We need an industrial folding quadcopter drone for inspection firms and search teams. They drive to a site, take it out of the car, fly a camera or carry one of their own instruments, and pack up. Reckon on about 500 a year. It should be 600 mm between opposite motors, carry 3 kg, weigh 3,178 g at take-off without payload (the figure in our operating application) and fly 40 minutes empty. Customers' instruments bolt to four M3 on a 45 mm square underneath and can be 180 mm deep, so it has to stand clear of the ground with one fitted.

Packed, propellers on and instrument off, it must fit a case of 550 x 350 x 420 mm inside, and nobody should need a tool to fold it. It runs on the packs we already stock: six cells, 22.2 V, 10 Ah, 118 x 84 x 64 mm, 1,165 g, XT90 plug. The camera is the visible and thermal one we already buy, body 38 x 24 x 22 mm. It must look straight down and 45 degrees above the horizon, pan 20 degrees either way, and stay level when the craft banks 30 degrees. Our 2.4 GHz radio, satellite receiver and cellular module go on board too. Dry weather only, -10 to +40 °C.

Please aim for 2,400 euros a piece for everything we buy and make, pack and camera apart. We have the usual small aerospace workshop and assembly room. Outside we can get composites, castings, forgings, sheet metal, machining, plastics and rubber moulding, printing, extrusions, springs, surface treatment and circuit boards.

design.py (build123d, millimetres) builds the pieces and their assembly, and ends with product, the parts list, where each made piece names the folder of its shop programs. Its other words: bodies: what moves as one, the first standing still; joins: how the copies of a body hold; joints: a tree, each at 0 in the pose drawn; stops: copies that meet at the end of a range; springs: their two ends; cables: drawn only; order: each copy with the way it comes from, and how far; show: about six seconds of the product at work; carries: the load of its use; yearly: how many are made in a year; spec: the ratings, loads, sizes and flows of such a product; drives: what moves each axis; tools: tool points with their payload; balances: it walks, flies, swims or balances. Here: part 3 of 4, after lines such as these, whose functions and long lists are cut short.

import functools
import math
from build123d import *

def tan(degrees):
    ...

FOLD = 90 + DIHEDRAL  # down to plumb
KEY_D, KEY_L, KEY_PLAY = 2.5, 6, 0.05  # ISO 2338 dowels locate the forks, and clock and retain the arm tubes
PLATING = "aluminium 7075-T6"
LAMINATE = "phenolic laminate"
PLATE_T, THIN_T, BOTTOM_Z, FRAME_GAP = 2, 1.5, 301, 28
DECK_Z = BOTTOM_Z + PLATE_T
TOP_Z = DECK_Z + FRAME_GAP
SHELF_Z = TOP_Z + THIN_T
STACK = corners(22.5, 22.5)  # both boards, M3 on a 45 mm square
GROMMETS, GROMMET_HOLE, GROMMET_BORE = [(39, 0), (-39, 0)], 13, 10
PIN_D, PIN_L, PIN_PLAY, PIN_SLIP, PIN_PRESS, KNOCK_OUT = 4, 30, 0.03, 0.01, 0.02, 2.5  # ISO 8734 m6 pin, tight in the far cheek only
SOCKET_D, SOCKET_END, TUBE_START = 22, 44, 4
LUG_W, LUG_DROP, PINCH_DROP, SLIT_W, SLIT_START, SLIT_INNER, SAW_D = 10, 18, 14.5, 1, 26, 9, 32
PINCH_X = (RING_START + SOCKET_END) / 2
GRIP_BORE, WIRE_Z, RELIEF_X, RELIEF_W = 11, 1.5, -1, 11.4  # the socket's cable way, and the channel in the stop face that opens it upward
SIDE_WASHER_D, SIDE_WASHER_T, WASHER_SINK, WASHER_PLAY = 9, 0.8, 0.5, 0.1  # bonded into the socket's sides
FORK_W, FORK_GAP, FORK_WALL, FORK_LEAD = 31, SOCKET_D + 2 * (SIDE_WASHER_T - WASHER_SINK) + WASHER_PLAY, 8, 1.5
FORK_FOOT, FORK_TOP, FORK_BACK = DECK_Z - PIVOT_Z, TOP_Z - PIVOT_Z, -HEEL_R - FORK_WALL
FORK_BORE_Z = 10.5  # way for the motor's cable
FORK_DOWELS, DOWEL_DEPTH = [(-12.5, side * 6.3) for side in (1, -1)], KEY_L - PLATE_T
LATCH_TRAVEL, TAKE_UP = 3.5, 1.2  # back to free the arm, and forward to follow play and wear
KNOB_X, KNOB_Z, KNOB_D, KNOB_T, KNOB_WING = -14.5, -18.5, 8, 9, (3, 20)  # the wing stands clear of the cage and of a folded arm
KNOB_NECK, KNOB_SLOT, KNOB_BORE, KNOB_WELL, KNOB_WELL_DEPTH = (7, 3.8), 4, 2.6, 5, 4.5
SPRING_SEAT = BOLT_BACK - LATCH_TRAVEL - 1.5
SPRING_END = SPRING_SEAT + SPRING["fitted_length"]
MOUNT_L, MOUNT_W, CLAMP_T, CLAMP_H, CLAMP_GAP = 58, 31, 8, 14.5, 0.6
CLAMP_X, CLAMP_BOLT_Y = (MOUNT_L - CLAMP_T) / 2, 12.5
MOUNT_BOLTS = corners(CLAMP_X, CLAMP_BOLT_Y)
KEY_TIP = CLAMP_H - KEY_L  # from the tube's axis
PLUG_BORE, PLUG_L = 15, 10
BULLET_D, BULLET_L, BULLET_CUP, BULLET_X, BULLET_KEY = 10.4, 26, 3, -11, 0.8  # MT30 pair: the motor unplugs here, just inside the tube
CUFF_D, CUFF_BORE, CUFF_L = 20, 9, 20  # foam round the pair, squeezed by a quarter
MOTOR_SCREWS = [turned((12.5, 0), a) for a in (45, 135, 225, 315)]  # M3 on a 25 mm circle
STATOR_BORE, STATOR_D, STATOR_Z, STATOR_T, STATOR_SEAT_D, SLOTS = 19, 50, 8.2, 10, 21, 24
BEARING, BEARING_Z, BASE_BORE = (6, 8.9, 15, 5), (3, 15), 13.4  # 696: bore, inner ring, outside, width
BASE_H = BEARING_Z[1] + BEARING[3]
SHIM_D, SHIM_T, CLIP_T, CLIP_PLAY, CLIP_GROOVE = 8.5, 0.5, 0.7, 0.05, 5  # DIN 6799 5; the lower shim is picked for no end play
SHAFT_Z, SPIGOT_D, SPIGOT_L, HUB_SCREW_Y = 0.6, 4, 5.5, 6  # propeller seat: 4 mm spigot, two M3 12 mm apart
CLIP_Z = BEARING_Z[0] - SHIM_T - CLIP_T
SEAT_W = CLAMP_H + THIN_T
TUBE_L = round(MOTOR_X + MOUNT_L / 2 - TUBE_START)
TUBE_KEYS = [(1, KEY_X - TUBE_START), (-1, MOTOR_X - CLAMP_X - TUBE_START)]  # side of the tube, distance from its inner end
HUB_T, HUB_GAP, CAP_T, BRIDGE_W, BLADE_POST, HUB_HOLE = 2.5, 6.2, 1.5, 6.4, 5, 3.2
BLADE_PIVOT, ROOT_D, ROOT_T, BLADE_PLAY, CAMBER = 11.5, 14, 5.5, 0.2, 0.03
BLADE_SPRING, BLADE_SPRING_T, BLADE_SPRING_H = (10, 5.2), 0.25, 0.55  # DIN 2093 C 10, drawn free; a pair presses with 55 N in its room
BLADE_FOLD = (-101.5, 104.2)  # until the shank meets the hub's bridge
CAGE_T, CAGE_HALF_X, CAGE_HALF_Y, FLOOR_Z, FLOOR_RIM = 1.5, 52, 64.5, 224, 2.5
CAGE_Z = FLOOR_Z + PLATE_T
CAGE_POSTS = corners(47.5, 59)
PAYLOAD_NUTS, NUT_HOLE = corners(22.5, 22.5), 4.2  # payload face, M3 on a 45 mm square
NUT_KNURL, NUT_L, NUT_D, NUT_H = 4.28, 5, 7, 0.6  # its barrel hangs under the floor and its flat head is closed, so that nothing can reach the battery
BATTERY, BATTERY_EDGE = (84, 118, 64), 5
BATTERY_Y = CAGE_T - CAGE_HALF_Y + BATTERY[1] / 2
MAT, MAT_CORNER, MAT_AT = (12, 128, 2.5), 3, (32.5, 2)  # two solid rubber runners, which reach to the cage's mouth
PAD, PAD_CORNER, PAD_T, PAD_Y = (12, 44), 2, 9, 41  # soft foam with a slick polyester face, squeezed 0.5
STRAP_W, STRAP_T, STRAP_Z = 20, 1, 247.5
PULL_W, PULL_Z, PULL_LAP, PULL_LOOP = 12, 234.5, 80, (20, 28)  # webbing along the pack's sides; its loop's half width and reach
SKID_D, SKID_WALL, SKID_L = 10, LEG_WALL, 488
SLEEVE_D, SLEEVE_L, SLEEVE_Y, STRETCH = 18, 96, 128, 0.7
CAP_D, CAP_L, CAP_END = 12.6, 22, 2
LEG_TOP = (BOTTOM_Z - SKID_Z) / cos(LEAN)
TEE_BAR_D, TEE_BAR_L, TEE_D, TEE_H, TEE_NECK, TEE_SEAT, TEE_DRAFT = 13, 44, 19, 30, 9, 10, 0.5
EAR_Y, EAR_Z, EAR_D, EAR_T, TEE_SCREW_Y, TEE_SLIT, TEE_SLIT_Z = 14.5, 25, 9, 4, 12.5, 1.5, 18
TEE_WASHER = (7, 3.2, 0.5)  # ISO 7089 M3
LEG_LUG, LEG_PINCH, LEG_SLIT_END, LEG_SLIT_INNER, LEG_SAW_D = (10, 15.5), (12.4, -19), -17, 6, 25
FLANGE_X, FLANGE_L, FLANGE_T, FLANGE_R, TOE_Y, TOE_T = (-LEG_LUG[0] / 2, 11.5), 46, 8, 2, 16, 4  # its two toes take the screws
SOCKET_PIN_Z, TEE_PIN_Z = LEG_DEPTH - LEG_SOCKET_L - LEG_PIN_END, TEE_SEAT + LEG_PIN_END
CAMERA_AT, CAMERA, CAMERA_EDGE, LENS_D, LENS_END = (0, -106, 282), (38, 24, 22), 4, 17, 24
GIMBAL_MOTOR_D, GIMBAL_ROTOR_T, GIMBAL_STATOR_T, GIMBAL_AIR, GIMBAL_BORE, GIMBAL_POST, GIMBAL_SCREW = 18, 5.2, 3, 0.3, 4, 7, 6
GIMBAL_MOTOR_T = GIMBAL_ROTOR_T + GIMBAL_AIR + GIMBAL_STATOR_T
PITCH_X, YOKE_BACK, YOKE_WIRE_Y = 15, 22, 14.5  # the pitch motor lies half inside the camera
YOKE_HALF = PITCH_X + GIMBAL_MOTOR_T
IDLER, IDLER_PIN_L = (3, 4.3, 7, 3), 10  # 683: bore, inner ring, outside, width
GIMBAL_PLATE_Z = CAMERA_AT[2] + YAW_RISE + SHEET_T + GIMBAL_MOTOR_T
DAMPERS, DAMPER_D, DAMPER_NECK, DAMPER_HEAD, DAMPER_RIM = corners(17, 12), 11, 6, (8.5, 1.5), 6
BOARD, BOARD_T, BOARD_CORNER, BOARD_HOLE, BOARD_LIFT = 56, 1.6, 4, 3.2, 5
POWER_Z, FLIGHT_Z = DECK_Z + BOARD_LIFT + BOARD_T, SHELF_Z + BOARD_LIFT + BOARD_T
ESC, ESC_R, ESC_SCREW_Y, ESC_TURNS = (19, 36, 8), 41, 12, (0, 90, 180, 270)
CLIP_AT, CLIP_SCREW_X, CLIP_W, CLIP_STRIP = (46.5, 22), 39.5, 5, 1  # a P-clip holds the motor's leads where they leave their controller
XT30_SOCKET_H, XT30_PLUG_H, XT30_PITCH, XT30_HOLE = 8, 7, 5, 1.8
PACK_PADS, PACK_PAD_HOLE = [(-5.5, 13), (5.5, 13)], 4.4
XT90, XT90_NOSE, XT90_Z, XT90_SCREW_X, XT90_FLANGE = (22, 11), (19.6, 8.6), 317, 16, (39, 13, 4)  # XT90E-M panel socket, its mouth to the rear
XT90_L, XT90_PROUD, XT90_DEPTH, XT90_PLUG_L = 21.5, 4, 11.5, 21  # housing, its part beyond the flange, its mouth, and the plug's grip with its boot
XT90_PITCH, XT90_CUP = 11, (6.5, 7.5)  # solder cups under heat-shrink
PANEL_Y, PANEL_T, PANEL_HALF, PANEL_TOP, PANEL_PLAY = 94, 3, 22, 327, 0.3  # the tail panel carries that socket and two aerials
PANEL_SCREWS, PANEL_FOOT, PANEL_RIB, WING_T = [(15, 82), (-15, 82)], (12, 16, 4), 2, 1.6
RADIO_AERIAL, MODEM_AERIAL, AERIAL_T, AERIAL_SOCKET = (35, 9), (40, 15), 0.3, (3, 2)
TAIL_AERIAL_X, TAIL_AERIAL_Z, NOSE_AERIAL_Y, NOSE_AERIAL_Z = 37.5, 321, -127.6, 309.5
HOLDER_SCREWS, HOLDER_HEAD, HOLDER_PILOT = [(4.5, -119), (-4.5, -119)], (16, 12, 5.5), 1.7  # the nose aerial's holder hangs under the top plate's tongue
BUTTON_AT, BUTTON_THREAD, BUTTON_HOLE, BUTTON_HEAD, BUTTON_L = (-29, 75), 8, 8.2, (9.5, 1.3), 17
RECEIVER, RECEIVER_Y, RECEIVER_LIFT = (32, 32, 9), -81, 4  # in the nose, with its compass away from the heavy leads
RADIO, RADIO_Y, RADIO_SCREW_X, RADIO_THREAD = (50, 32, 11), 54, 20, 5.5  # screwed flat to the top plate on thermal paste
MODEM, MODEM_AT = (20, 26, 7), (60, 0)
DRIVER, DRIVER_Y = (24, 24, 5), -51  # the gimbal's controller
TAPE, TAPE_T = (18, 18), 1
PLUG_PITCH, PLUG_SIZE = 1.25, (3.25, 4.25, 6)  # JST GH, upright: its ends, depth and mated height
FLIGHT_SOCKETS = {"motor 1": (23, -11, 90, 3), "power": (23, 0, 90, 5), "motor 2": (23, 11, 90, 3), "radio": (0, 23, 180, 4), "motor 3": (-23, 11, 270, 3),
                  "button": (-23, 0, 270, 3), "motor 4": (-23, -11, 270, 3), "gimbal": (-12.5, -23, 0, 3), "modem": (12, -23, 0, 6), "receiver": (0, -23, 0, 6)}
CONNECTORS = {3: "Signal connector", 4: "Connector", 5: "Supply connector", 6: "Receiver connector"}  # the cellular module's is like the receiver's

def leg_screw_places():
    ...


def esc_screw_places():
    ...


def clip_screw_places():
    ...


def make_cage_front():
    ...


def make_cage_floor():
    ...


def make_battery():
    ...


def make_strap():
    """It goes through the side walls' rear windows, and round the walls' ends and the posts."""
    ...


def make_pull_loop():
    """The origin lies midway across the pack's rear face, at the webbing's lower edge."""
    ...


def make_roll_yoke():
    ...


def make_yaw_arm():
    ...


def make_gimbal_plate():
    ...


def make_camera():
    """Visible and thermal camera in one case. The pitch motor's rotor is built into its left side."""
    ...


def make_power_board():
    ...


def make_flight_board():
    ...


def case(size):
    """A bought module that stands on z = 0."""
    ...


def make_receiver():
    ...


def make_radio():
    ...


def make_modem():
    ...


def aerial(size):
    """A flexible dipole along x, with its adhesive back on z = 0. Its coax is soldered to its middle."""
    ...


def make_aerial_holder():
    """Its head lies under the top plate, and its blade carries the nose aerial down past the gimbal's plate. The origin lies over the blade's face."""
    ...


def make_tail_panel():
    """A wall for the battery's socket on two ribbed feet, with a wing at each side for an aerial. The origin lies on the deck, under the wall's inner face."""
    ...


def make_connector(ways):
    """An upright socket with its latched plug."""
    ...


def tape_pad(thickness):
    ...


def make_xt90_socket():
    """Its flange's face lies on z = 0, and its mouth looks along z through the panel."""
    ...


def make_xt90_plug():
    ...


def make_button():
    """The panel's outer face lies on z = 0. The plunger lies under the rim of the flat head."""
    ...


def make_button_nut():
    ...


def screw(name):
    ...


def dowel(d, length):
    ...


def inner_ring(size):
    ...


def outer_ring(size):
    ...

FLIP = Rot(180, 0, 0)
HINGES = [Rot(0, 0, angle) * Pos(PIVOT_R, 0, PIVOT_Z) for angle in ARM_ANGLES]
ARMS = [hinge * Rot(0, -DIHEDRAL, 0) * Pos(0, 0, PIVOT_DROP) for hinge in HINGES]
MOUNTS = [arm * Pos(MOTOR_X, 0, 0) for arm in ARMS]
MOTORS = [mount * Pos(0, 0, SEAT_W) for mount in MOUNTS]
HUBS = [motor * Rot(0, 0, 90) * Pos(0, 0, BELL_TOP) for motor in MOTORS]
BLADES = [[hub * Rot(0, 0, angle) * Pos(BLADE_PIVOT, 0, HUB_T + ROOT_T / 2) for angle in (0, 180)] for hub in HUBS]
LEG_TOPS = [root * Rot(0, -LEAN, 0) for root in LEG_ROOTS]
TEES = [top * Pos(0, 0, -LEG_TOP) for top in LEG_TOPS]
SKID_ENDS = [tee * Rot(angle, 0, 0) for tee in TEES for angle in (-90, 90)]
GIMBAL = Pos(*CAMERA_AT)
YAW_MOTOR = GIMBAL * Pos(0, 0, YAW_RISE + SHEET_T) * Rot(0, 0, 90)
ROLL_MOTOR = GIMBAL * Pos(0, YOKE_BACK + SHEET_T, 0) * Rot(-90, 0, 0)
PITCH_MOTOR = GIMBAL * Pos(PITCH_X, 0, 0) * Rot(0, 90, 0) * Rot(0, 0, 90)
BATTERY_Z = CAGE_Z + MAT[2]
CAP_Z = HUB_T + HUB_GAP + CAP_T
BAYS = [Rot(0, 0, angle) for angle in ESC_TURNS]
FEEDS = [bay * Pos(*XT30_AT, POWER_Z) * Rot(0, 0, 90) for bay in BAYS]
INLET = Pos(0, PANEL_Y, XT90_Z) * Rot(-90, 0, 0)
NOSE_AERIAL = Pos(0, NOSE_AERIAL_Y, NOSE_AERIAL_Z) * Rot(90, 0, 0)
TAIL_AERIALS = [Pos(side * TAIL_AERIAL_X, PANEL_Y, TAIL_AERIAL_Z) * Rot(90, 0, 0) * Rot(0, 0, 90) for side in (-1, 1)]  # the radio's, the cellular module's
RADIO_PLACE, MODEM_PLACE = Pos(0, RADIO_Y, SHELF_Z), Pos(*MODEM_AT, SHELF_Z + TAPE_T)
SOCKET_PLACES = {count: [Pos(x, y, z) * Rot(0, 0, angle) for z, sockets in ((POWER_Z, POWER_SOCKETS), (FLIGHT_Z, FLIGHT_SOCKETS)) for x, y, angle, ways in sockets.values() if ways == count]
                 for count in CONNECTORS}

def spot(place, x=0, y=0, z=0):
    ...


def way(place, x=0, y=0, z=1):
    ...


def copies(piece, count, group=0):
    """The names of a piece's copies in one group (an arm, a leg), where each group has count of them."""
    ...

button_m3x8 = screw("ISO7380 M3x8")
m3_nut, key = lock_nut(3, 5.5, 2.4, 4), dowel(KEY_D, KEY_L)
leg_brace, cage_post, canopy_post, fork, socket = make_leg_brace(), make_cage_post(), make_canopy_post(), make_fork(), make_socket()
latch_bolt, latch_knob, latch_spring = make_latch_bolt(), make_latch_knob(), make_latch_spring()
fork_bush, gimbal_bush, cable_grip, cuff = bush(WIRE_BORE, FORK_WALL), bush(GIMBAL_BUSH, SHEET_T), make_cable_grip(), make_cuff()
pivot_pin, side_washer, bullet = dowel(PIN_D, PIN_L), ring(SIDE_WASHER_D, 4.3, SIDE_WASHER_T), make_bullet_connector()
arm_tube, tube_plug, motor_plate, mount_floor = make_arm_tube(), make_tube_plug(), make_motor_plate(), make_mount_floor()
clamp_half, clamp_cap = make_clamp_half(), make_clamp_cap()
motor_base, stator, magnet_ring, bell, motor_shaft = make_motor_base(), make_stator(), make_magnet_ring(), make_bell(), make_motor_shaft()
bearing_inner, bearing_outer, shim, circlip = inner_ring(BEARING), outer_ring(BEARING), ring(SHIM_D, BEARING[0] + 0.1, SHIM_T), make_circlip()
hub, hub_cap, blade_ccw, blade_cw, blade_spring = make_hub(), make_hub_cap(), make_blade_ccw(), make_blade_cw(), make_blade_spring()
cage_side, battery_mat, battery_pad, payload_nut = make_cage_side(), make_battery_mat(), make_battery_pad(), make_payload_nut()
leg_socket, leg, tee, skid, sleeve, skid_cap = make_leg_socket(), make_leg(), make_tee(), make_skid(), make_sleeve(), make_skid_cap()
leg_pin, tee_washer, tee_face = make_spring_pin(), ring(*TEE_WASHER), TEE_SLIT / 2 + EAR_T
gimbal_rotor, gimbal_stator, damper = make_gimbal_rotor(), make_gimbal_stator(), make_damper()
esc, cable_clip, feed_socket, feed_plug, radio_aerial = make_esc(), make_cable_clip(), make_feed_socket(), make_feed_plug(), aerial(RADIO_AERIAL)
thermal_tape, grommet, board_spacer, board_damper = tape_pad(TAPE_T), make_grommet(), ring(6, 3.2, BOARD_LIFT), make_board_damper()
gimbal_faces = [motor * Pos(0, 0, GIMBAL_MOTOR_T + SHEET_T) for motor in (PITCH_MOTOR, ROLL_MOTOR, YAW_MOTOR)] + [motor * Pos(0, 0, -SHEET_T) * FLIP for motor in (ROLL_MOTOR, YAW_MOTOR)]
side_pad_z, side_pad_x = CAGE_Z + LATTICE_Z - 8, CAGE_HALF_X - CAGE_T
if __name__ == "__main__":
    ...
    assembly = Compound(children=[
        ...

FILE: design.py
        *[hinge * Pos(x, y, FORK_FOOT + DOWEL_DEPTH - KEY_L) * key for hinge in HINGES for x, y in FORK_DOWELS],  # Fork dowel
        *[hinge * Rot(-90, 0, 0) * Pos(0, 0, FORK_W / 2 - PIN_L) * pivot_pin for hinge in HINGES],  # Pivot pin
        *[hinge * Rot(angle, 0, 0) * Pos(0, 0, SOCKET_D / 2 - WASHER_SINK) * side_washer for hinge in HINGES for angle in (-90, 90)],  # Pivot washer
        *[hinge * latch_bolt for hinge in HINGES],  # Latch bolt
        *[hinge * Pos(SPRING_SEAT, 0, 0) * Rot(0, 90, 0) * latch_spring for hinge in HINGES],  # Latch spring
        *[hinge * Pos(KNOB_X, 0, KNOB_Z) * Rot(0, 0, 180 * (k % 2)) * latch_knob for k, hinge in enumerate(HINGES)],  # Latch knob
        *[hinge * Pos(KNOB_X, 0, KNOB_Z + KNOB_WELL_DEPTH) * FLIP * screw("ISO7380 M2.5x16") for hinge in HINGES],  # Knob screw
        *[arm * socket for arm in ARMS],  # Arm socket
        *[hinge * Pos(FORK_BACK, 0, FORK_BORE_Z) * Rot(0, 90, 0) * fork_bush for hinge in HINGES],  # Fork bush
        *[arm * Pos(0, 0, WIRE_Z) * Rot(0, 90, 0) * cable_grip for arm in ARMS],  # Cable grip
        *[arm * Pos(PINCH_X, LUG_W / 2, -PINCH_DROP) * Rot(-90, 0, 0) * screw("ISO4762 M2.5x10") for arm in ARMS],  # Arm pinch screw
        *[arm * Pos(TUBE_START, 0, 0) * Rot(0, 90, 0) * arm_tube for arm in ARMS],  # Arm tube
        *[arm * Pos(TUBE_START + TUBE_L - PLUG_L, 0, 0) * Rot(0, 90, 0) * tube_plug for arm in ARMS],  # Tube plug
        *[arm * Pos(TUBE_START + x, 0, 0) * Rot(90 + side * 90, 0, 0) * Pos(0, 0, KEY_TIP) * key for arm in ARMS for side, x in TUBE_KEYS],  # Tube key
        *[mount * Pos(BULLET_X, 0, 0) * Rot(0, 90, 0) * bullet for mount in MOUNTS],  # Bullet connector
        *[mount * Pos(BULLET_X + (BULLET_L - CUFF_L) / 2, 0, 0) * Rot(0, 90, 0) * cuff for mount in MOUNTS],  # Connector cuff
        *[mount * FLIP * Pos(x, 0, 0) * clamp_half for mount in MOUNTS for x in (-CLAMP_X, CLAMP_X)],  # Clamp half
        *[mount * Pos(x, 0, 0) * clamp_cap for mount in MOUNTS for x in (-CLAMP_X, CLAMP_X)],  # Clamp cap
        *[mount * Pos(0, 0, CLAMP_H) * motor_plate for mount in MOUNTS],  # Motor plate
        *[mount * Pos(0, 0, -SEAT_W) * mount_floor for mount in MOUNTS],  # Mount floor
        *[mount * Pos(x, y, -SEAT_W) * FLIP * screw("ISO7380 M2.5x25") for mount in MOUNTS for x, y in MOUNT_BOLTS],  # Mount bolt
        *[mount * Pos(x, y, SEAT_W) * screw("ISO4762 M2.5x6") for mount in MOUNTS for x, y in MOUNT_BOLTS],  # Mount screw

        *[motor * motor_base for motor in MOTORS],  # Motor base
        *[motor * Pos(x, y, -THIN_T) * FLIP * screw("ISO7380 M3x6") for motor in MOTORS for x, y in MOTOR_SCREWS],  # Motor screw
        *[motor * stator for motor in MOTORS],  # Motor stator
        *[motor * Pos(0, 0, z) * bearing_outer for motor in MOTORS for z in BEARING_Z],  # Motor bearing outer
        *[motor * Pos(0, 0, z) * bearing_inner for motor in MOTORS for z in BEARING_Z],  # Motor bearing inner
        *[motor * motor_shaft for motor in MOTORS],  # Motor shaft
        *[motor * bell for motor in MOTORS],  # Motor bell
        *[motor * magnet_ring for motor in MOTORS],  # Magnet ring
        *[motor * Pos(0, 0, z) * shim for motor in MOTORS for z in (BEARING_Z[0] - SHIM_T, BASE_H)],  # Shim
        *[motor * Pos(0, 0, CLIP_Z) * circlip for motor in MOTORS],  # Circlip

        *[place * hub for place in HUBS],  # Hub
        *[place * Pos(0, 0, HUB_T + HUB_GAP) * hub_cap for place in HUBS],  # Hub cap
        *[place * blade_ccw for pair in BLADES[0::2] for place in pair],  # Blade CCW
        *[place * blade_cw for pair in BLADES[1::2] for place in pair],  # Blade CW
        *[place * Pos(0, 0, HUB_GAP / 2) * Rot(angle, 0, 0) * Pos(0, 0, -BLADE_SPRING_H) * blade_spring for pair in BLADES for angle in (0, 180) for place in pair],  # Blade spring
        *[place * Pos(x, 0, CAP_Z) * screw("ISO7380 M2.5x8") for place in HUBS for x in (BLADE_PIVOT, -BLADE_PIVOT)],  # Blade screw
        *[place * Pos(0, y, CAP_Z) * screw("ISO7380 M3x16") for place in HUBS for y in (HUB_SCREW_Y, -HUB_SCREW_Y)],  # Hub screw

        Pos(0, 0, FLOOR_Z) * make_cage_floor(),  # Cage floor-1
        Pos(0, CAGE_T - CAGE_HALF_Y, CAGE_Z) * Rot(90, 0, 0) * make_cage_front(),  # Cage front-1
        *[Rot(0, 0, angle) * Pos(0, CAGE_T - CAGE_HALF_X, CAGE_Z) * Rot(90, 0, 0) * cage_side for angle in (90, 270)],  # Cage side
        *[Pos(x, y, CAGE_Z) * cage_post for x, y in CAGE_POSTS],  # Cage post
        *[Pos(x, y, DECK_Z) * button_m3x8 for x, y in CAGE_POSTS],  # Cage screw
        *[Pos(x, y, FLOOR_Z) * FLIP * button_m3x8 for x, y in CAGE_POSTS],  # Floor screw
        *[Pos(x, y, CAGE_Z) * payload_nut for x, y in PAYLOAD_NUTS],  # Payload nut
        *[Pos(side * MAT_AT[0], MAT_AT[1], CAGE_Z) * battery_mat for side in (1, -1)],  # Battery mat
        *[Rot(0, 0, angle) * Pos(side_pad_x, 0, side_pad_z) * Rot(0, -90, 0) * Rot(0, 0, 90) * battery_pad for angle in (0, 180)],  # Battery pad
        *[Pos(0, y, BOTTOM_Z) * FLIP * Rot(0, 0, 90) * battery_pad for y in (-PAD_Y, PAD_Y)],  # Battery pad
        Pos(0, BATTERY_Y, BATTERY_Z) * make_battery(),  # Battery-1

        Pos(0, BATTERY_Y + BATTERY[1] / 2, PULL_Z) * make_pull_loop(),  # Pull loop-1
        Pos(0, 0, STRAP_Z) * make_strap(),  # Battery strap-1

        *[top * leg_socket for top in LEG_TOPS],  # Leg socket
        *[Pos(x, y, BOTTOM_Z - TOE_T) * FLIP * screw("ISO7380 M3x12") for x, y in leg_screw_places()],  # Leg screw
        *[top * Pos(LEG_LUG[0] / 2, *LEG_PINCH) * Rot(0, 90, 0) * screw("ISO4762 M2.5x10") for top in LEG_TOPS],  # Leg pinch screw
        *[place * Pos(0, 0, TEE_SEAT) * leg for place in TEES],  # Leg
        *[place * tee for place in TEES],  # Tee
        *[place * Pos(0, 0, z) * Rot(0, 90, 0) * leg_pin for place in TEES for z in (TEE_PIN_Z, LEG_TOP + SOCKET_PIN_Z)],  # Leg pin
        *[place * Pos(side * tee_face, y, EAR_Z) * Rot(0, side * 90, 0) * tee_washer for place in TEES for side in (1, -1) for y in (TEE_SCREW_Y, -TEE_SCREW_Y)],  # Tee washer
        *[place * Pos(tee_face + TEE_WASHER[2], y, EAR_Z) * Rot(0, 90, 0) * screw("ISO4762 M3x16") for place in TEES for y in (TEE_SCREW_Y, -TEE_SCREW_Y)],  # Tee screw
        *[place * Pos(-tee_face - TEE_WASHER[2], y, EAR_Z) * Rot(0, -90, 0) * m3_nut for place in TEES for y in (TEE_SCREW_Y, -TEE_SCREW_Y)],  # Tee nut
        *[end * Pos(0, 0, -SKID_L / 2) * skid for end in SKID_ENDS[0::2]],  # Skid
        *[end * Pos(0, 0, SLEEVE_Y) * sleeve for end in SKID_ENDS],  # Sleeve
        *[end * Pos(0, 0, SKID_L / 2 + CAP_END - CAP_L) * skid_cap for end in SKID_ENDS],  # Skid cap

        Pos(0, CAMERA_AT[1], GIMBAL_PLATE_Z) * make_gimbal_plate(),  # Gimbal plate-1
        *[Pos(x, CAMERA_AT[1] + y, GIMBAL_PLATE_Z) * damper for x, y in DAMPERS],  # Damper
        YAW_MOTOR * gimbal_stator,  # Yaw stator-1
        YAW_MOTOR * gimbal_rotor,  # Yaw rotor-1
        GIMBAL * make_yaw_arm(),  # Yaw arm-1
        ROLL_MOTOR * gimbal_stator,  # Roll stator-1
        ROLL_MOTOR * gimbal_rotor,  # Roll rotor-1
        GIMBAL * make_roll_yoke(),  # Roll yoke-1
        PITCH_MOTOR * gimbal_stator,  # Pitch stator-1
        GIMBAL * make_camera(),  # Camera-1
        GIMBAL * Rot(0, -90, 0) * Pos(0, 0, YOKE_HALF - 0.5) * outer_ring(IDLER),  # Idler bearing outer-1
        GIMBAL * Rot(0, -90, 0) * Pos(0, 0, YOKE_HALF - 0.5) * inner_ring(IDLER),  # Idler bearing inner-1
        GIMBAL * Rot(0, -90, 0) * Pos(0, 0, YOKE_HALF - 0.5 + IDLER[3] - IDLER_PIN_L) * dowel(IDLER[0], IDLER_PIN_L),  # Idler pin-1
        *[face * Pos(0, y, 0) * screw("ISO7045 M2x4") for face in gimbal_faces for y in (GIMBAL_SCREW, -GIMBAL_SCREW)],  # Gimbal screw
        *[face * FLIP * gimbal_bush for face in (*gimbal_faces, Pos(0, YOKE_WIRE_Y, 0) * gimbal_faces[0], Pos(0, CAMERA_AT[1], SHELF_Z))],  # Gimbal bush

        Pos(0, 0, POWER_Z - BOARD_T) * make_power_board(),  # Power board-1
        Pos(0, 0, FLIGHT_Z - BOARD_T) * make_flight_board(),  # Flight board-1
        *[Pos(x, y, DECK_Z) * board_spacer for x, y in STACK],  # Board spacer
        *[Pos(x, y, BOTTOM_Z) * FLIP * screw("ISO7380 M3x14") for x, y in STACK],  # Board screw
        *[Pos(x, y, POWER_Z) * m3_nut for x, y in STACK],  # Board nut
        *[Pos(x, y, TOP_Z) * board_damper for x, y in STACK],  # Board damper
        *[feed * feed_socket for feed in FEEDS],  # Feed socket
        *[feed * Pos(0, 0, XT30_SOCKET_H) * feed_plug for feed in FEEDS],  # Feed plug
        *[bay * Pos(ESC_R, 0, DECK_Z) * esc for bay in BAYS],  # Speed controller
        *[Pos(x, y, DECK_Z + ESC[2]) * screw("ISO7045 M2x10") for x, y in esc_screw_places()],  # Controller screw
        *[bay * Pos(*CLIP_AT, DECK_Z) * cable_clip for bay in BAYS],  # Cable clip
        *[Pos(x, y, DECK_Z + 2 * CLIP_STRIP) * screw("ISO7045 M2x4") for x, y in clip_screw_places()],  # Clip screw
        Pos(0, PANEL_Y, DECK_Z) * make_tail_panel(),  # Tail panel-1
        *[Pos(x, y, DECK_Z + PANEL_FOOT[2]) * screw("ISO7380 M3x6") for x, y in PANEL_SCREWS],  # Panel screw
        INLET * make_xt90_socket(),  # Battery socket-1
        *[INLET * Pos(x, 0, PANEL_T) * screw("ISO7380 M2.5x8") for x in (XT90_SCREW_X, -XT90_SCREW_X)],  # Socket screw
        INLET * Pos(0, 0, XT90_PROUD) * make_xt90_plug(),  # Battery plug-1
        Pos(*BUTTON_AT, BOTTOM_Z) * FLIP * make_button(),  # Arming button-1
        Pos(*BUTTON_AT, DECK_Z) * make_button_nut(),  # Button nut-1
        *[Pos(x, y, TOP_Z) * grommet for x, y in GROMMETS],  # Grommet
        *[place * make_connector(3) for place in SOCKET_PLACES[3]],  # Signal connector
        *[place * make_connector(4) for place in SOCKET_PLACES[4]],  # Connector
        *[place * make_connector(5) for place in SOCKET_PLACES[5]],  # Supply connector
        *[place * make_connector(6) for place in SOCKET_PLACES[6]],  # Receiver connector
        Pos(0, RECEIVER_Y, SHELF_Z) * tape_pad(RECEIVER_LIFT),  # Foam tape-1
        *[Pos(x, y, SHELF_Z) * thermal_tape for x, y in ((0, DRIVER_Y), MODEM_AT)],  # Thermal tape
        Pos(0, RECEIVER_Y, SHELF_Z + RECEIVER_LIFT) * make_receiver(),  # Satellite receiver-1
        RADIO_PLACE * make_radio(),  # Radio-1
        *[Pos(x, RADIO_Y, TOP_Z) * FLIP * screw("ISO7380 M2.5x6") for x in (RADIO_SCREW_X, -RADIO_SCREW_X)],  # Radio screw
        Pos(0, DRIVER_Y, SHELF_Z + TAPE_T) * case(DRIVER),  # Gimbal controller-1
        MODEM_PLACE * make_modem(),  # Cellular module-1
        Pos(0, NOSE_AERIAL_Y, TOP_Z) * make_aerial_holder(),  # Aerial holder-1
        *[Pos(x, y, SHELF_Z) * screw("TAPPING 2.2x6.5") for x, y in HOLDER_SCREWS],  # Holder screw
        *[place * radio_aerial for place in (NOSE_AERIAL, TAIL_AERIALS[0])],  # Radio aerial
        TAIL_AERIALS[1] * aerial(MODEM_AERIAL),  # Cellular aerial-1
    ])


# ---------------------------------------------------------------- Product
def made(folder, material, finish, **more):
    return {"folder": folder, "material": material, "finish": finish, **more}


def bought(name, finish, material, grams, **more):
    return {"bought": name, "finish": finish, "material": material, "grams": grams, **more}


def fastener(name):
    return {"bought": name, "finish": "blackened steel"}


def threads(d, pitch, places, start, end, male=False):
    return [{"male": male, "d": d, "pitch": pitch, "from": [x, y, start], "to": [x, y, end]} for x, y in places]


ALLOY, SHEET, ANODISED, CARBON = "aluminium 6061-T6", "aluminium 5052-H32", "#1c1c1e anodised", "#232325 plastic"
STRONG_ALLOY, HARD_STEEL = "aluminium 7075-T6", "stainless steel 420"
TUBING = STRONG_ALLOY
GIMBAL_TAPS = [(0, GIMBAL_SCREW), (0, -GIMBAL_SCREW)]
ROTOR_TAPS, STATOR_TAPS = threads(2, 0.4, GIMBAL_TAPS, 0, 4), threads(2, 0.4, GIMBAL_TAPS, GIMBAL_MOTOR_T, GIMBAL_MOTOR_T - GIMBAL_STATOR_T)
WINDING = "frameless outrunner motor 5010, 24 slots 28 poles, 360 rpm/V, 22.2 V 25 A"
GIMBAL_MOTOR = "hollow-shaft gimbal motor 1805 with angle sensor, 12 V 0.4 A"
CAMERA_UNIT = "camera 8 MP and thermal 256 x 192 with its pitch motor 1805, 12 V 3 W"

pieces = {
    "Bottom plate": made("bottom_plate", PLATING, ANODISED), "Top plate": made("top_plate", PLATING, ANODISED),
    "Canopy": made("canopy", "ASA", "#3a3c3f plastic"),
    "Leg brace": made("leg_brace", ALLOY, ANODISED), "Canopy post": made("canopy_post", ALLOY, ANODISED), "Cage post": made("cage_post", ALLOY, ANODISED),
    "Hinge fork": made("fork", ALLOY, ANODISED), "Arm socket": made("socket", ALLOY, ANODISED),
    "Latch bolt": made("latch_bolt", HARD_STEEL, "stainless steel"), "Latch knob": made("latch_knob", STRONG_ALLOY, ANODISED),
    "Latch spring": made("latch_spring", "stainless steel 304", "stainless steel"),
    "Fork bush": bought("nylon cable bush 12 x 8", "black plastic", "PA6", 0.2), "Cable grip": made("cable_grip", "rubber EPDM", "black rubber"),
    "Gimbal bush": bought("nylon cable bush 5 x 2", "black plastic", "PA6", 0.02),
    "Pivot pin": bought("hardened dowel pin ISO 8734, 4 m6 x 30", "stainless steel", HARD_STEEL, 2.9), "Pivot washer": {"bought": "NYLON M4", "finish": "black plastic"},
    "Fork dowel": {"bought": "ISO2338 2.5x6"}, "Tube key": {"bought": "ISO2338 2.5x6"},
    "Arm tube": made("arm_tube", TUBING, ANODISED), "Tube plug": made("tube_plug", "PA6", "black plastic"),
    "Bullet connector": bought("MT30 keyed three-pole bullet plug and socket, 30 A", "black plastic", "PA6", 2.8),  # the mated pair is one piece
    "Connector cuff": made("cuff", "foam", "black rubber"),
    "Clamp half": made("clamp_half", ALLOY, ANODISED), "Clamp cap": made("clamp_cap", ALLOY, ANODISED),
    "Motor plate": made("motor_plate", PLATING, ANODISED), "Mount floor": made("mount_floor", PLATING, ANODISED),
    "Motor base": made("motor_base", ALLOY, ANODISED), "Motor bell": made("bell", STRONG_ALLOY, "aluminium"), "Motor shaft": made("motor_shaft", HARD_STEEL, "stainless steel"),
    "Motor stator": bought(WINDING, "copper", "copper", 93), "Magnet ring": bought(WINDING, "aluminium", "steel", 46),  # 63 g of iron and 30 of copper; 25 of steel and 21 of magnets
    "Motor bearing outer": {"bought": "BEARING 696"}, "Motor bearing inner": {"bought": "BEARING 696"},
    "Shim": bought("shim washer 6 x 8.5 x 0.5", "brass", "brass", 0.1), "Circlip": {"bought": "DIN6799 5"},
    "Hub": made("hub", STRONG_ALLOY, ANODISED), "Hub cap": made("hub_cap", ALLOY, ANODISED),
    # Blades are paired to 0.02 g, and each rotor is trimmed with balancing putty under its bell to 2 g mm.
    "Blade CCW": made("blade_ccw", "PA6-GF30", "#2a2a2b plastic"), "Blade CW": made("blade_cw", "PA6-GF30", "#2a2a2b plastic"),
    "Blade spring": bought("disc spring DIN 2093 C 10 x 5.2 x 0.25, 58 N at 0.23 mm", "blackened steel", "spring steel", 0.1, flexible=True),
    "Cage floor": made("cage_floor", PLATING, ANODISED), "Cage front": made("cage_front", LAMINATE, CARBON), "Cage side": made("cage_side", LAMINATE, CARBON),
    "Payload nut": bought("blind press-in standoff M3 x 5 with flat head", "stainless steel", "stainless steel", 0.5, threads=threads(3, 0.5, [(0, 0)], -NUT_L, -0.2)),
    "Battery mat": made("battery_mat", "rubber EPDM", "black rubber"), "Battery pad": made("battery_pad", "foam", "black rubber"),
    "Battery": bought("lithium polymer pack 6S 22.2 V 10 Ah 25C with protection and thermistor", "#263f73 plastic", "lithium polymer cells", 1165),
    "Battery strap": bought("hook-and-loop strap 20 x 270", "black fabric", "fabric", 4), "Pull loop": bought("polyester webbing 12 x 270", "black fabric", "fabric", 2),
    "Leg socket": made("leg_socket", ALLOY, ANODISED), "Leg": made("leg", TUBING, ANODISED), "Skid": made("skid", TUBING, ANODISED),
    "Leg pin": bought("spring pin ISO 8752, 3 x 20", "blackened steel", "spring steel", 0.7), "Tee washer": {"bought": "ISO7089 M3", "finish": "blackened steel"},
    "Tee": made("tee", "PA6-GF30", "#232325 plastic"), "Sleeve": made("sleeve", "foam", "#3a3a3b rubber"), "Skid cap": made("skid_cap", "rubber EPDM", "#262627 rubber"),
    "Gimbal plate": made("gimbal_plate", LAMINATE, CARBON), "Damper": bought("gimbal damping ball 11 mm", "black rubber", "silicone", 0.9),
    "Yaw arm": made("yaw_arm", SHEET, ANODISED), "Roll yoke": made("roll_yoke", SHEET, ANODISED),
    "Yaw stator": bought("yaw " + GIMBAL_MOTOR, ANODISED, "aluminium", 4.5, threads=STATOR_TAPS), "Yaw rotor": bought("yaw " + GIMBAL_MOTOR, ANODISED, "steel", 4.5, threads=ROTOR_TAPS),
    "Roll stator": bought("roll " + GIMBAL_MOTOR, ANODISED, "aluminium", 4.5, threads=STATOR_TAPS), "Roll rotor": bought("roll " + GIMBAL_MOTOR, ANODISED, "steel", 4.5, threads=ROTOR_TAPS),
    "Pitch stator": bought(CAMERA_UNIT, ANODISED, "aluminium", 4.5, threads=STATOR_TAPS), "Camera": bought(CAMERA_UNIT, "#262628 plastic", "magnesium", 34),
    "Idler bearing outer": {"bought": "BEARING 683"}, "Idler bearing inner": {"bought": "BEARING 683"}, "Idler pin": {"bought": "ISO2338 3x10"},
    "Power board": made("power_board", "FR4", "green"), "Flight board": made("flight_board", "FR4", "green"),
    "Board spacer": bought("nylon spacer 3.2 x 6 x 5", "white plastic", "PA6", 0.1),
    "Board damper": bought("damping ball 7 mm, 20 Shore A, 0.15 N/mm", "grey rubber", "silicone", 0.3),
    "Speed controller": bought("brushless speed controller 6S to 12S 40 A with capacitor, heat sink and soldered motor leads", ANODISED, "aluminium", 16),
    "Feed socket": bought("XT30UPB-F board socket 30 A", "yellow plastic", "PA6", 1), "Feed plug": bought("XT30U-M plug 30 A", "yellow plastic", "PA6", 0.9),
    "Cable clip": bought("flat nylon P-clip for 6 x 2 cable, screw M2", "black plastic", "PA6", 0.15),
    "Tail panel": made("tail_panel", "PA12", "black plastic"), "Aerial holder": made("aerial_holder", "PA12", "black plastic"),
    "Battery socket": bought("XT90E-M panel socket 90 A", "yellow plastic", "PA6", 11, threads=threads(2.5, 0.45, [(XT90_SCREW_X, 0), (-XT90_SCREW_X, 0)], 0, -XT90_FLANGE[2])),
    "Battery plug": bought("XT90-S anti-spark plug 90 A", "yellow plastic", "PA6", 8),
    "Arming button": bought("momentary flat push button 8 mm with lamp and gold contacts, 24 V 0.1 A", "red plastic", "PA6", 2,
                            threads=threads(BUTTON_THREAD, 0.75, [(0, 0)], 5 - BUTTON_L, 0, male=True)),
    "Button nut": bought("panel nut M8 x 0.75", "zinc steel", "brass", 0.6, threads=threads(BUTTON_THREAD, 0.75, [(0, 0)], 0, 2)),
    "Grommet": bought("grommet 10 x 13 x 1.5", "black rubber", "rubber", 0.5),
    # Each JST socket is one piece with its latched plug
    **{name: bought(f"JST GH socket and plug, {ways} ways", "white plastic", "PA6", round(0.1 + 0.05 * ways, 2)) for ways, name in CONNECTORS.items()},
    "Foam tape": bought("double-sided foam tape pad 18 x 18 x 4", "grey rubber", "foam", 0.3),
    "Thermal tape": bought("double-sided thermal pad 18 x 18 x 1, 1.5 W/m K", "grey rubber", "silicone", 0.6),
    "Satellite receiver": bought("GNSS receiver with compass, 5 V 0.3 W", "#c9b79a plastic", "ceramic", 16),
    "Radio": bought("2.4 GHz control and video radio with two MMCX aerial sockets, 12 V 5 W", "aluminium", "aluminium", 34,
                    threads=threads(2.5, 0.45, [(RADIO_SCREW_X, 0), (-RADIO_SCREW_X, 0)], 0, RADIO_THREAD)),
    "Gimbal controller": bought("three-axis gimbal controller, 12 V 1.5 A", "#1d3a24 plastic", "FR4", 6),
    "Cellular module": bought("LTE module with MMCX aerial socket, 5 V 2 W", "#1d3a24 plastic", "FR4", 8),
    "Radio aerial": bought("self-adhesive flexible dipole 35 x 9, 2.4 GHz, on 1.13 coax", "black plastic", "polyimide", 0.3),
    "Cellular aerial": bought("self-adhesive flexible LTE dipole 40 x 15, on 1.13 coax", "black plastic", "polyimide", 0.5),
    # Every screw that goes into metal is set with a medium, plastic-safe threadlocker; the nuts lock by their nylon rings.
    **{name: fastener("ISO7380 M3x8") for name in ("Bottom screw", "Top screw", "Post screw", "Canopy screw", "Cage screw", "Floor screw")},
    **{name: fastener(size) for name, size in {
        "Knob screw": "ISO7380 M2.5x16", "Arm pinch screw": "ISO4762 M2.5x10", "Mount bolt": "ISO7380 M2.5x25", "Mount screw": "ISO4762 M2.5x6", "Motor screw": "ISO7380 M3x6",
        "Blade screw": "ISO7380 M2.5x8", "Hub screw": "ISO7380 M3x16", "Leg pinch screw": "ISO4762 M2.5x10", "Tee screw": "ISO4762 M3x16", "Tee nut": "ISO10511 M3",
        "Gimbal screw": "ISO7045 M2x4", "Leg screw": "ISO7380 M3x12", "Board screw": "ISO7380 M3x14", "Board nut": "ISO10511 M3", "Controller screw": "ISO7045 M2x10",
        "Socket screw": "ISO7380 M2.5x8", "Radio screw": "ISO7380 M2.5x6", "Clip screw": "ISO7045 M2x4", "Panel screw": "ISO7380 M3x6", "Holder screw": "TAPPING 2.2x6.5"}.items()},
}

ABOVE, BELOW, BEHIND, AHEAD = [0, 0, 1], [0, 0, -1], [0, 1, 0], [0, -1, 0]
ARM_NAMES = ("rear left", "rear right", "front right", "front left")


def put(names, direction=None, travel=30):
    names = [names] if isinstance(names, str) else names
    return {"put": names, **({"from": direction, "travel": travel} if direction else {})}


def group(name, *steps):
    return {"group": name, "steps": list(steps)}


def blade_copies(k):
    return copies("Blade CW" if k % 2 else "Blade CCW", 2, k // 2)


bodies, joints, joins, stops, springs, drives = {"frame": []}, [], [], [], [], []
hinge_steps, arm_steps, propeller_steps, leg_steps = [], [], [], []

for k, (name, hinge, arm, motor) in enumerate(zip(ARM_NAMES, HINGES, ARMS, MOTORS)):
    n = k + 1
    outward, along, across, up, down = way(hinge, 1, 0, 0), way(arm, 1, 0, 0), way(hinge, 0, 1, 0), way(motor), way(motor, z=-1)
    outers, inners, shims = copies("Motor bearing outer", 2, k), copies("Motor bearing inner", 2, k), copies("Shim", 2, k)
    clamps, caps, keys, dowels, washers = (copies(piece, 2, k) for piece in ("Clamp half", "Clamp cap", "Tube key", "Fork dowel", "Pivot washer"))
    bodies[f"{name} latch"] = [f"Latch bolt-{n}", f"Latch knob-{n}", f"Knob screw-{n}"]
    bodies[f"{name} arm"] = [*(f"{piece}-{n}" for piece in ("Arm socket", "Cable grip", "Arm pinch screw", "Arm tube", "Tube plug", "Connector cuff", "Motor plate", "Mount floor", "Motor base", "Motor stator")),
                             *clamps, *caps, *keys, *washers, *outers, f"Bullet connector-{n}", *copies("Mount bolt", 4, k), *copies("Mount screw", 4, k), *copies("Motor screw", 4, k)]
    bodies[f"{name} rotor"] = [*(f"{piece}-{n}" for piece in ("Motor shaft", "Motor bell", "Magnet ring", "Circlip", "Hub", "Hub cap")),
                               *inners, *shims, *copies("Blade spring", 4, k), *copies("Blade screw", 2, k), *copies("Hub screw", 2, k)]
    joints += [{"name": f"{name} latch", "type": "slide", "on": "frame", "moves": f"{name} latch", "at": spot(hinge, KNOB_X), "axis": way(hinge, -1, 0, 0), "range": [0, LATCH_TRAVEL]},
               {"name": f"{name} fold", "type": "hinge", "on": "frame", "moves": f"{name} arm", "at": spot(hinge), "axis": across, "range": [0, FOLD],
                "after": {f"{name} latch": LATCH_TRAVEL}, "holds_by": [f"Latch bolt-{n}", f"Arm socket-{n}"]},
               {"name": f"{name} rotor", "type": "hinge", "on": f"{name} arm", "moves": f"{name} rotor", "at": spot(motor, z=STATOR_Z), "axis": up}]
    for side, blade, place, washer in zip("AB", blade_copies(k), BLADES[k], copies("Blade spring", 2, 2 * k)):
        bodies[f"{name} blade {side}"] = [blade]
        joints.append({"name": f"{name} blade {side}", "type": "hinge", "on": f"{name} rotor", "moves": f"{name} blade {side}", "at": spot(place), "axis": down if k % 2 else up,
                       "range": list(BLADE_FOLD), "holds_by": [washer, blade]})
        stops += [{"joint": f"{name} blade {side}", "at": angle, "between": [blade, f"Hub-{n}"]} for angle in BLADE_FOLD]
    stops += [{"joint": f"{name} fold", "at": angle, "between": [f"Arm socket-{n}", f"Hinge fork-{n}"]} for angle in (0, FOLD)]
    stops += [{"joint": f"{name} latch", "at": 0, "between": [f"Latch bolt-{n}", f"Arm socket-{n}"]}, {"joint": f"{name} latch", "at": LATCH_TRAVEL, "between": [f"Latch knob-{n}", f"Hinge fork-{n}"]}]
    springs.append({"copy": f"Latch spring-{n}", "from": ["frame", spot(hinge, SPRING_SEAT)], "to": [f"{name} latch", spot(hinge, SPRING_END)]})
    # 0.0265 N m/A, less 0.8 A for iron and friction: 17 A continuous (36 W of loss, 65 K in the propeller's wash), 24 A at the controller's limit.
    # A hover takes 0.19 N m at 3,600 rpm empty and 0.35 N m at 4,800 rpm loaded; 27 N of thrust take 0.57 N m at 6,200 rpm, the top speed.
    drives.append({"joint": f"{name} rotor", "by": [f"Motor stator-{n}", f"Magnet ring-{n}"], "rated": 0.43, "peak": 0.6, "speed": 37200, "brake": False})
    joins += [[f"Pivot pin-{n}", f"Hinge fork-{n}", "press"], [f"Fork bush-{n}", f"Hinge fork-{n}", "glue"], [f"Cable grip-{n}", f"Arm socket-{n}", "press"],
              *([one, f"Hinge fork-{n}", "press"] for one in dowels), *([one, f"Arm socket-{n}", "glue"] for one in washers),
              [f"Connector cuff-{n}", f"Arm tube-{n}", "press"], [f"Bullet connector-{n}", f"Connector cuff-{n}", "press"],
              [f"Feed plug-{n}", f"Feed socket-{n}", "press"],  # plugged in by hand, and held by its sprung contacts
              [f"Feed socket-{n}", "Power board-1", "solder"],
              [f"Arm socket-{n}", f"Arm tube-{n}", "clamp"], [f"Tube plug-{n}", f"Arm tube-{n}", "glue"], [keys[0], f"Arm socket-{n}", "press"], [keys[1], caps[0], "press"],
              *([clamp, f"Arm tube-{n}", "clamp"] for clamp in clamps + caps), [f"Motor stator-{n}", f"Motor base-{n}", "glue"],
              [f"Magnet ring-{n}", f"Motor bell-{n}", "press"],  # with retaining compound
              [f"Motor shaft-{n}", f"Motor bell-{n}", "press"], [f"Circlip-{n}", f"Motor shaft-{n}", "snap"],
              *([outer, f"Motor base-{n}", "press"] for outer in outers),  # a light press against a shoulder
              *([inner, f"Motor shaft-{n}", "press"] for inner in inners)]  # a push fit between bell, shims and clip
    hinge_steps += [group(f"{name} socket", put(f"Arm socket-{n}"), put(washers[0], across), put(washers[1], way(hinge, 0, -1, 0))),
                    group(f"{name} hinge", put(f"Hinge fork-{n}"), put(dowels, BELOW), put(f"Fork bush-{n}", outward), put(f"Latch spring-{n}", outward, 60), put(f"Latch bolt-{n}", outward, 55),
                          put(f"@{name} socket", outward), put(f"Pivot pin-{n}", across, 35)),
                    put(f"@{name} hinge", ABOVE, 40), put(copies("Bottom screw", 2, k), BELOW), put(f"Latch knob-{n}", BELOW), put(f"Knob screw-{n}", BELOW)]
    arm_steps += [group(f"{name} bell", put(f"Motor bell-{n}"), put(f"Motor shaft-{n}", down, 40), put(f"Magnet ring-{n}", down), put(shims[1], down)),
                  group(f"{name} mount", put(f"Motor plate-{n}"), put(caps, down), put(copies("Mount screw", 4, k), up), put(keys[1], down)),
                  # A tube through the empty lower seat backs the upper inner ring while the shaft goes in. The lower bearing follows, pressed on both its rings at once,
                  # with the base held by its foot and an anvil on the shaft's spigot, so that no force passes through the balls.
                  group(f"{name} motor", put(f"Motor base-{n}"), put([outers[1], inners[1]], up), put(f"Motor stator-{n}", up), put(f"@{name} bell", up, 40),
                        put([outers[0], inners[0]], down), put(shims[0], down), put(f"Circlip-{n}", way(motor, -1, 0, 0)), put(f"@{name} mount", down), put(copies("Motor screw", 4, k), down)),
                  group(f"{name} arm", put(f"Arm tube-{n}"), put(f"Connector cuff-{n}", along, 45), put(f"Tube plug-{n}", along), put(f"@{name} motor", up), put(clamps, down), put(f"Mount floor-{n}", down),
                        put(copies("Mount bolt", 4, k), down)),
                  put(f"Cable grip-{n}", along, 60), put(f"@{name} arm", along, 50), put(keys[0], down), put(f"Arm pinch screw-{n}", across), put(f"Bullet connector-{n}", along, 45)]
    propeller_steps += [group(f"{name} propeller", put(f"Hub-{n}"), put(blade_copies(k), up), *(put(copies("Blade spring", 2, 2 * k + layer), up) for layer in (0, 1)),
                              put(f"Hub cap-{n}", up), put(copies("Blade screw", 2, k), up)),
                        put(f"@{name} propeller", up), put(copies("Hub screw", 2, k), up)]

for k, (name, top) in enumerate(zip(("left", "right"), LEG_TOPS)):
    n, up, out, inward = k + 1, way(top), way(top, 1, 0, 0), way(top, -1, 0, 0)
    sleeves, caps, pins, ends = copies("Sleeve", 2, k), copies("Skid cap", 2, k), copies("Leg pin", 2, k), [way(end) for end in SKID_ENDS[2 * k:2 * k + 2]]
    joins += [[f"Leg socket-{n}", f"Leg-{n}", "clamp"], [f"Tee-{n}", f"Leg-{n}", "clamp"], [f"Tee-{n}", f"Skid-{n}", "glue"],
              *([pin, other, "press"] for pin, holder in zip(pins, ("Tee", "Leg socket")) for other in (f"{holder}-{n}", f"Leg-{n}")),
              *([soft, f"Skid-{n}", "press"] for soft in sleeves + caps)]  # stretched over the tube
    leg_steps += [group(f"{name} leg", put(f"Skid-{n}"), put(f"Tee-{n}", BEHIND, 280), *(put(one, end, 130) for one, end in zip(sleeves, ends)), *(put(one, end) for one, end in zip(caps, ends)),
                        put(f"Leg-{n}", up), put(pins[0], out), put(copies("Tee washer", 2, 2 * k), out), put(copies("Tee screw", 2, k), out),
                        put(copies("Tee washer", 2, 2 * k + 1), inward), put(copies("Tee nut", 2, k), inward)),
                  put(f"@{name} leg", way(top, z=-1)), put(pins[1], out), put(f"Leg pinch screw-{n}", out)]

bodies["gimbal yaw"] = ["Yaw rotor-1", "Yaw arm-1", "Roll stator-1", *copies("Gimbal screw", 2, 1), *copies("Gimbal screw", 2, 4), "Gimbal bush-2", "Gimbal bush-5"]
bodies["gimbal roll"] = ["Roll rotor-1", "Roll yoke-1", "Pitch stator-1", "Idler bearing outer-1", *copies("Gimbal screw", 2, 0), *copies("Gimbal screw", 2, 3),
                         "Gimbal bush-1", "Gimbal bush-4", "Gimbal bush-6"]
bodies["camera"] = ["Camera-1", "Idler pin-1", "Idler bearing inner-1"]
joints += [{"name": "gimbal yaw", "type": "hinge", "on": "frame", "moves": "gimbal yaw", "at": spot(YAW_MOTOR), "axis": [0, 0, 1], "range": [-27, 27]},
           {"name": "gimbal roll", "type": "hinge", "on": "gimbal yaw", "moves": "gimbal roll", "at": spot(ROLL_MOTOR), "axis": [0, 1, 0], "range": [-45, 45]},
           {"name": "gimbal pitch", "type": "hinge", "on": "gimbal roll", "moves": "camera", "at": spot(PITCH_MOTOR), "axis": [-1, 0, 0], "range": [-135, 60]}]
drives += [{"joint": f"gimbal {axis}", "by": pair, "rated": 0.01, "peak": 0.02, "speed": 90, "brake": False}
           for axis, pair in (("yaw", ["Yaw stator-1", "Yaw rotor-1"]), ("roll", ["Roll stator-1", "Roll rotor-1"]), ("pitch", ["Pitch stator-1", "Camera-1"]))]
TAPED = {"Satellite receiver-1": "Foam tape-1", "Gimbal controller-1": "Thermal tape-1", "Cellular module-1": "Thermal tape-2"}
POWER_CONNECTORS, FLIGHT_CONNECTORS = ([f"{name}-{k}" for ways, name in CONNECTORS.items() for k, place in enumerate(SOCKET_PLACES[ways], 1) if math.isclose(place.position.Z, z)]
                                       for z in (POWER_Z, FLIGHT_Z))
joins += [[one, board, "solder"] for board, ones in (("Power board-1", POWER_CONNECTORS), ("Flight board-1", FLIGHT_CONNECTORS)) for one in ones]
joins += [[one, wall, "glue"] for one, wall in zip(copies("Gimbal bush", 7), ("Roll yoke-1", "Yaw arm-1", "Gimbal plate-1", "Roll yoke-1", "Yaw arm-1", "Roll yoke-1", "Top plate-1"))]
joins += [["Idler bearing outer-1", "Roll yoke-1", "press"], ["Idler pin-1", "Camera-1", "press"],
          ["Idler bearing inner-1", "Idler pin-1", "press"],  # a push fit that floats along the pin
          *([one, plate, "snap"] for one in copies("Damper", 4) for plate in ("Gimbal plate-1", "Top plate-1")), *([one, "Top plate-1", "snap"] for one in copies("Grommet", 2)),
          *([one, plate, "snap"] for one in copies("Board damper", 4) for plate in ("Flight board-1", "Top plate-1")),
          ["Radio aerial-1", "Aerial holder-1", "glue"], ["Radio aerial-2", "Tail panel-1", "glue"], ["Cellular aerial-1", "Tail panel-1", "glue"],
          *([pad, other, "glue"] for module, pad in TAPED.items() for other in (module, "Top plate-1")),
          *([nut, "Cage floor-1", "press"] for nut in copies("Payload nut", 4)), *([mat, "Cage floor-1", "glue"] for mat in copies("Battery mat", 2)), ["Pull loop-1", "Battery-1", "glue"],
          *([pad, wall, "glue"] for pad, wall in zip(copies("Battery pad", 4), ("Cage side-1", "Cage side-2", "Bottom plate-1", "Bottom plate-1"))),
          *(["Battery strap-1", one, "tie"] for one in copies("Cage side", 2)),  # looped round walls and posts, and shut by hook and loop
          ["Battery plug-1", "Battery socket-1", "press"]]  # plugged in by hand, and held by its sprung contacts

order = [
    put("Bottom plate-1"), put(copies("Leg brace", 4), ABOVE), put(copies("Leg socket", 2), BELOW), put(copies("Leg screw", 8), BELOW), *hinge_steps,
    put("Arming button-1", BELOW), put("Button nut-1", ABOVE),
    # The battery socket's two leads are soldered into the power board on the bench, where both its faces can be reached; every other lead is plugged.
    group("power board", put("Power board-1"), put(POWER_CONNECTORS, ABOVE), put(copies("Feed socket", 4), ABOVE)),
    group("tail", put("Tail panel-1"), put(["Radio aerial-2", "Cellular aerial-1"], AHEAD), put("Battery socket-1", AHEAD), put(copies("Socket screw", 2), BEHIND)),
    put(copies("Speed controller", 4), ABOVE), put(copies("Controller screw", 8), ABOVE), put(copies("Cable clip", 4), ABOVE), put(copies("Clip screw", 4), ABOVE),
    put(copies("Board spacer", 4), ABOVE), put("@power board", ABOVE), put("@tail", ABOVE, 45),
    put(copies("Board screw", 4), BELOW), put(copies("Board nut", 4), ABOVE), put(copies("Panel screw", 2), ABOVE), put(copies("Feed plug", 4), ABOVE),
    put(copies("Battery pad", 2, 1), BELOW),
    group("cage", put("Cage floor-1"), put(copies("Payload nut", 4), ABOVE), put(copies("Battery mat", 2), ABOVE), put(copies("Cage post", 4), ABOVE), put(copies("Floor screw", 4), BELOW),
          put("Cage front-1", ABOVE), put(copies("Cage side", 2), ABOVE), put("Battery pad-1", [-1, 0, 0]), put("Battery pad-2", [1, 0, 0])),
    put("@cage", BELOW, 40), put(copies("Cage screw", 4), ABOVE),
    # Each controller's leads are fed out through fork and socket, plug first. The grip goes onto them at a mark, and into the socket; then they are drawn through the tube.
    *leg_steps, *arm_steps,
    group("roll yoke", put("Roll yoke-1"), put(["Gimbal bush-1", "Gimbal bush-6"], [1, 0, 0]), put("Gimbal bush-4", BEHIND),
          put("Roll rotor-1", BEHIND), put(copies("Gimbal screw", 2, 3), AHEAD), put(["Camera-1", "Pitch stator-1"], AHEAD, 40),
          put(copies("Gimbal screw", 2, 0), [1, 0, 0]), put(["Idler bearing outer-1", "Idler bearing inner-1"], [-1, 0, 0]), put("Idler pin-1", [-1, 0, 0]), put("Roll stator-1", BEHIND)),
    group("gimbal", put("Yaw arm-1"), put("Gimbal bush-2", BEHIND), put("Gimbal bush-5", ABOVE),
          put(["Yaw rotor-1", "Yaw stator-1"], ABOVE), put(copies("Gimbal screw", 2, 4), BELOW), put("@roll yoke", AHEAD, 60), put(copies("Gimbal screw", 2, 1), BEHIND),
          put("Gimbal plate-1", ABOVE), put("Gimbal bush-3", ABOVE), put(copies("Gimbal screw", 2, 2), ABOVE), put(copies("Damper", 4), ABOVE)),
    group("upper deck", put("Top plate-1"), put(copies("Grommet", 2), ABOVE), put(copies("Canopy post", 4), ABOVE), put(copies("Post screw", 4), BELOW),
          put("Gimbal bush-7", ABOVE), put(copies("Board damper", 4), ABOVE), put("Flight board-1", ABOVE), put(FLIGHT_CONNECTORS, ABOVE), put("@gimbal", BELOW),
          put("Radio-1", ABOVE), put(copies("Radio screw", 2), BELOW), put(list(TAPED.values()), ABOVE), put(list(TAPED), ABOVE),
          put("Aerial holder-1", AHEAD), put(copies("Holder screw", 2), ABOVE), put("Radio aerial-1", AHEAD)),
    put("@upper deck", ABOVE, 80), put(copies("Top screw", 12), ABOVE),
    group("battery", put("Battery-1"), put("Pull loop-1", BEHIND, 90)),
    put("@battery", BEHIND, 160), {"put": ["Battery strap-1"], "in_place": "tied"},
    # The craft is plugged in here for a test, and unplugged before canopy and propellers go on. The plug goes in last, for flight.
    put("Canopy-1", ABOVE, 70), put(copies("Canopy screw", 4), ABOVE), *propeller_steps, put("Battery plug-1", BEHIND, 15),
]


def lead(d, finish, *stations, slack=3.4):
    """A cable through the corners given as (body, point), bent at slack diameters."""
    points = [Vector(*point) for _, point in stations]
    ways = [(b - a).normalized() for a, b in zip(points, points[1:])]
    through = [(stations[0][0], points[0], ways[0])]
    for (body, _), corner, before, after in zip(stations[1:], points[1:], ways, ways[1:]):
        reach = slack * d * tan(before.get_angle(after) / 2)
        for point, heading in ((corner - before * reach, before), (corner + after * reach, after)):
            if (point - through[-1][1]).length > 0.6:
                through.append((body, point, heading))
    if (points[-1] - through[-1][1]).length < 0.6:
        through.pop()
    through.append((stations[-1][0], points[-1], ways[-1]))
    return {"d": d, "finish": finish, "through": [[body, [round(v, 3) for v in point], [round(v, 4) for v in heading]] for body, point, heading in through]}


def on(body, place, *points):
    return [(body, spot(place, *point)) for point in points]


def fixed(*points):
    return on("frame", Location(), *points)


def from_socket(sockets, name, board_z, rise):
    x, y = sockets[name][:2]
    return (x, y, board_z + PLUG_SIZE[2]), (x, y, rise)


def from_flight(name):
    return from_socket(FLIGHT_SOCKETS, name, FLIGHT_Z, OVER_Z)


RED, BLUE, BLACK = "#c8141e rubber", "#1e28c8 rubber", "black rubber"
PACK_WIRE, FEED_WIRE, SIGNAL_WIRE, GIMBAL_WIRE, COAX = 5, 3, 1.6, 1.2, 1.13  # the first two are 10 and 14 AWG
TIGHT = 3.02  # the least bend, in diameters
PACK_LEAD_Z, PACK_LOOP_Y, PACK_ARCH = 275, 140, (62, 44, 325.5)  # the pack's loop; where the socket's leads start and end their climb, and its height
BOW_X, BOW_Y = (-44.5, -25), 13  # the motor leads' slack for the fold lies in a level bow over the fork's tail

SLACK_START, SLACK_STEP, SLACK_WAVES, SLACK_RISE = 25, 15, 11, 8.5  # their slack for unplugging lies in waves in the tube
OVER_Z, UNDER_Z, SIDE_Z, ESC_TOP = FLIGHT_Z + 11.5, TOP_Z - 7, SHELF_Z + 7, DECK_Z + ESC[2]
MODULE_Z, GROMMET_X, FEED_Z = SHELF_Z + TAPE_T, GROMMETS[0][0], POWER_Z + XT30_SOCKET_H + 3.7

# Supply rails:
#   22.2 V, 16 A in an empty hover, 38 A loaded and 92 A for seconds: battery with its own protection, XT90 plug, 10 AWG leads, the power board's shunt and planes.
#     A clamp holds its surges under 42 V; all that hangs on it bears 50 V or more.
#   12 V, 0.6 A: 0.75 A fuse and a step-down converter on the power board, for the radio alone.
#   12 V, 1.5 A: a second converter between two 2 A fuses, for the gimbal controller alone; a fault in the gimbal's leads opens the fuse at its outlet.
#   5 V, 1 A: a third and a fourth converter, each behind its own 1 A fuse and able to carry the flight board alone. Each has its own supply and return core
#     in the lead between the boards; the fifth core carries the pack's current and voltage as serial data. A switch at each of the flight board's two inlets
#     lets no current back and nothing over 5.5 V in, and the motors can't be armed while either supply is missing.
#     The flight board feeds the cellular module and the receiver through switches that limit at 0.6 and 0.2 A.
#   3.3 V, 0.3 A: regulator on the flight board, for its controller, gyroscope, accelerometer, barometer and log memory.
# Each rotor motor: a 40 A speed controller set to 24 A (a close pair of 14 AWG feeds on an XT30 plug, signal lead from the flight board) and three leads through fork, socket and tube.
#   They are held on each side of the hinge, by a clip on the frame and a grip in the socket. Between these a bow gives 26 mm of slack, of which folding draws 19.
#   Beyond the grip, waves give the 40 mm that bring the MT30 pair out of the tube's mouth.
#   There is no encoder or brake; the controller reads back EMF and brakes electrically.
# Each gimbal motor and its angle sensor: the gimbal controller, by a lead through the hollow shafts. The camera's lead goes with them, and on to the radio.
# A lead on a JST plug is one jacket with a core for each way in use, its return among them. Sockets of one size on a board have supply and return on the same pins.
# Aerials: one coax from the radio to the nose and one to the tail, which it switches between, and one from the cellular module to the tail.
# Stop: a gate on the flight board cuts all four motor signals, and is shut at every power-up. The controller opens it after a long press of the arming button,
#   and shuts it at a press on the ground or at the radio's stop command; in flight it ignores the button, and opens the gate again after a reset.
#   The battery plug is the only full isolation. The pack's leads make a loop 135 mm long, which lets the plug draw 22 mm straight back; it parts at 11.5.
cables = []
for (x, y), finish in zip(PACK_PADS, (RED, BLACK)):
    pole, close, (start, end, high) = math.copysign(XT90_PITCH / 2, x), math.copysign(PACK_WIRE / 2 + 0.1, x), PACK_ARCH
    mouth_y = PANEL_Y + XT90_PROUD
    cables += [lead(PACK_WIRE, finish, *fixed((pole, BATTERY_Y + BATTERY[1] / 2, PACK_LEAD_Z), (pole, PACK_LOOP_Y, PACK_LEAD_Z), (pole, PACK_LOOP_Y, XT90_Z),
                                              (pole, mouth_y + XT90_PLUG_L, XT90_Z)), slack=TIGHT),
               lead(PACK_WIRE, finish, *fixed((pole, mouth_y - XT90_L - XT90_CUP[1], XT90_Z), (pole, start, XT90_Z), (close, end, high), (close, y, high), (x, y, POWER_Z)), slack=TIGHT)]
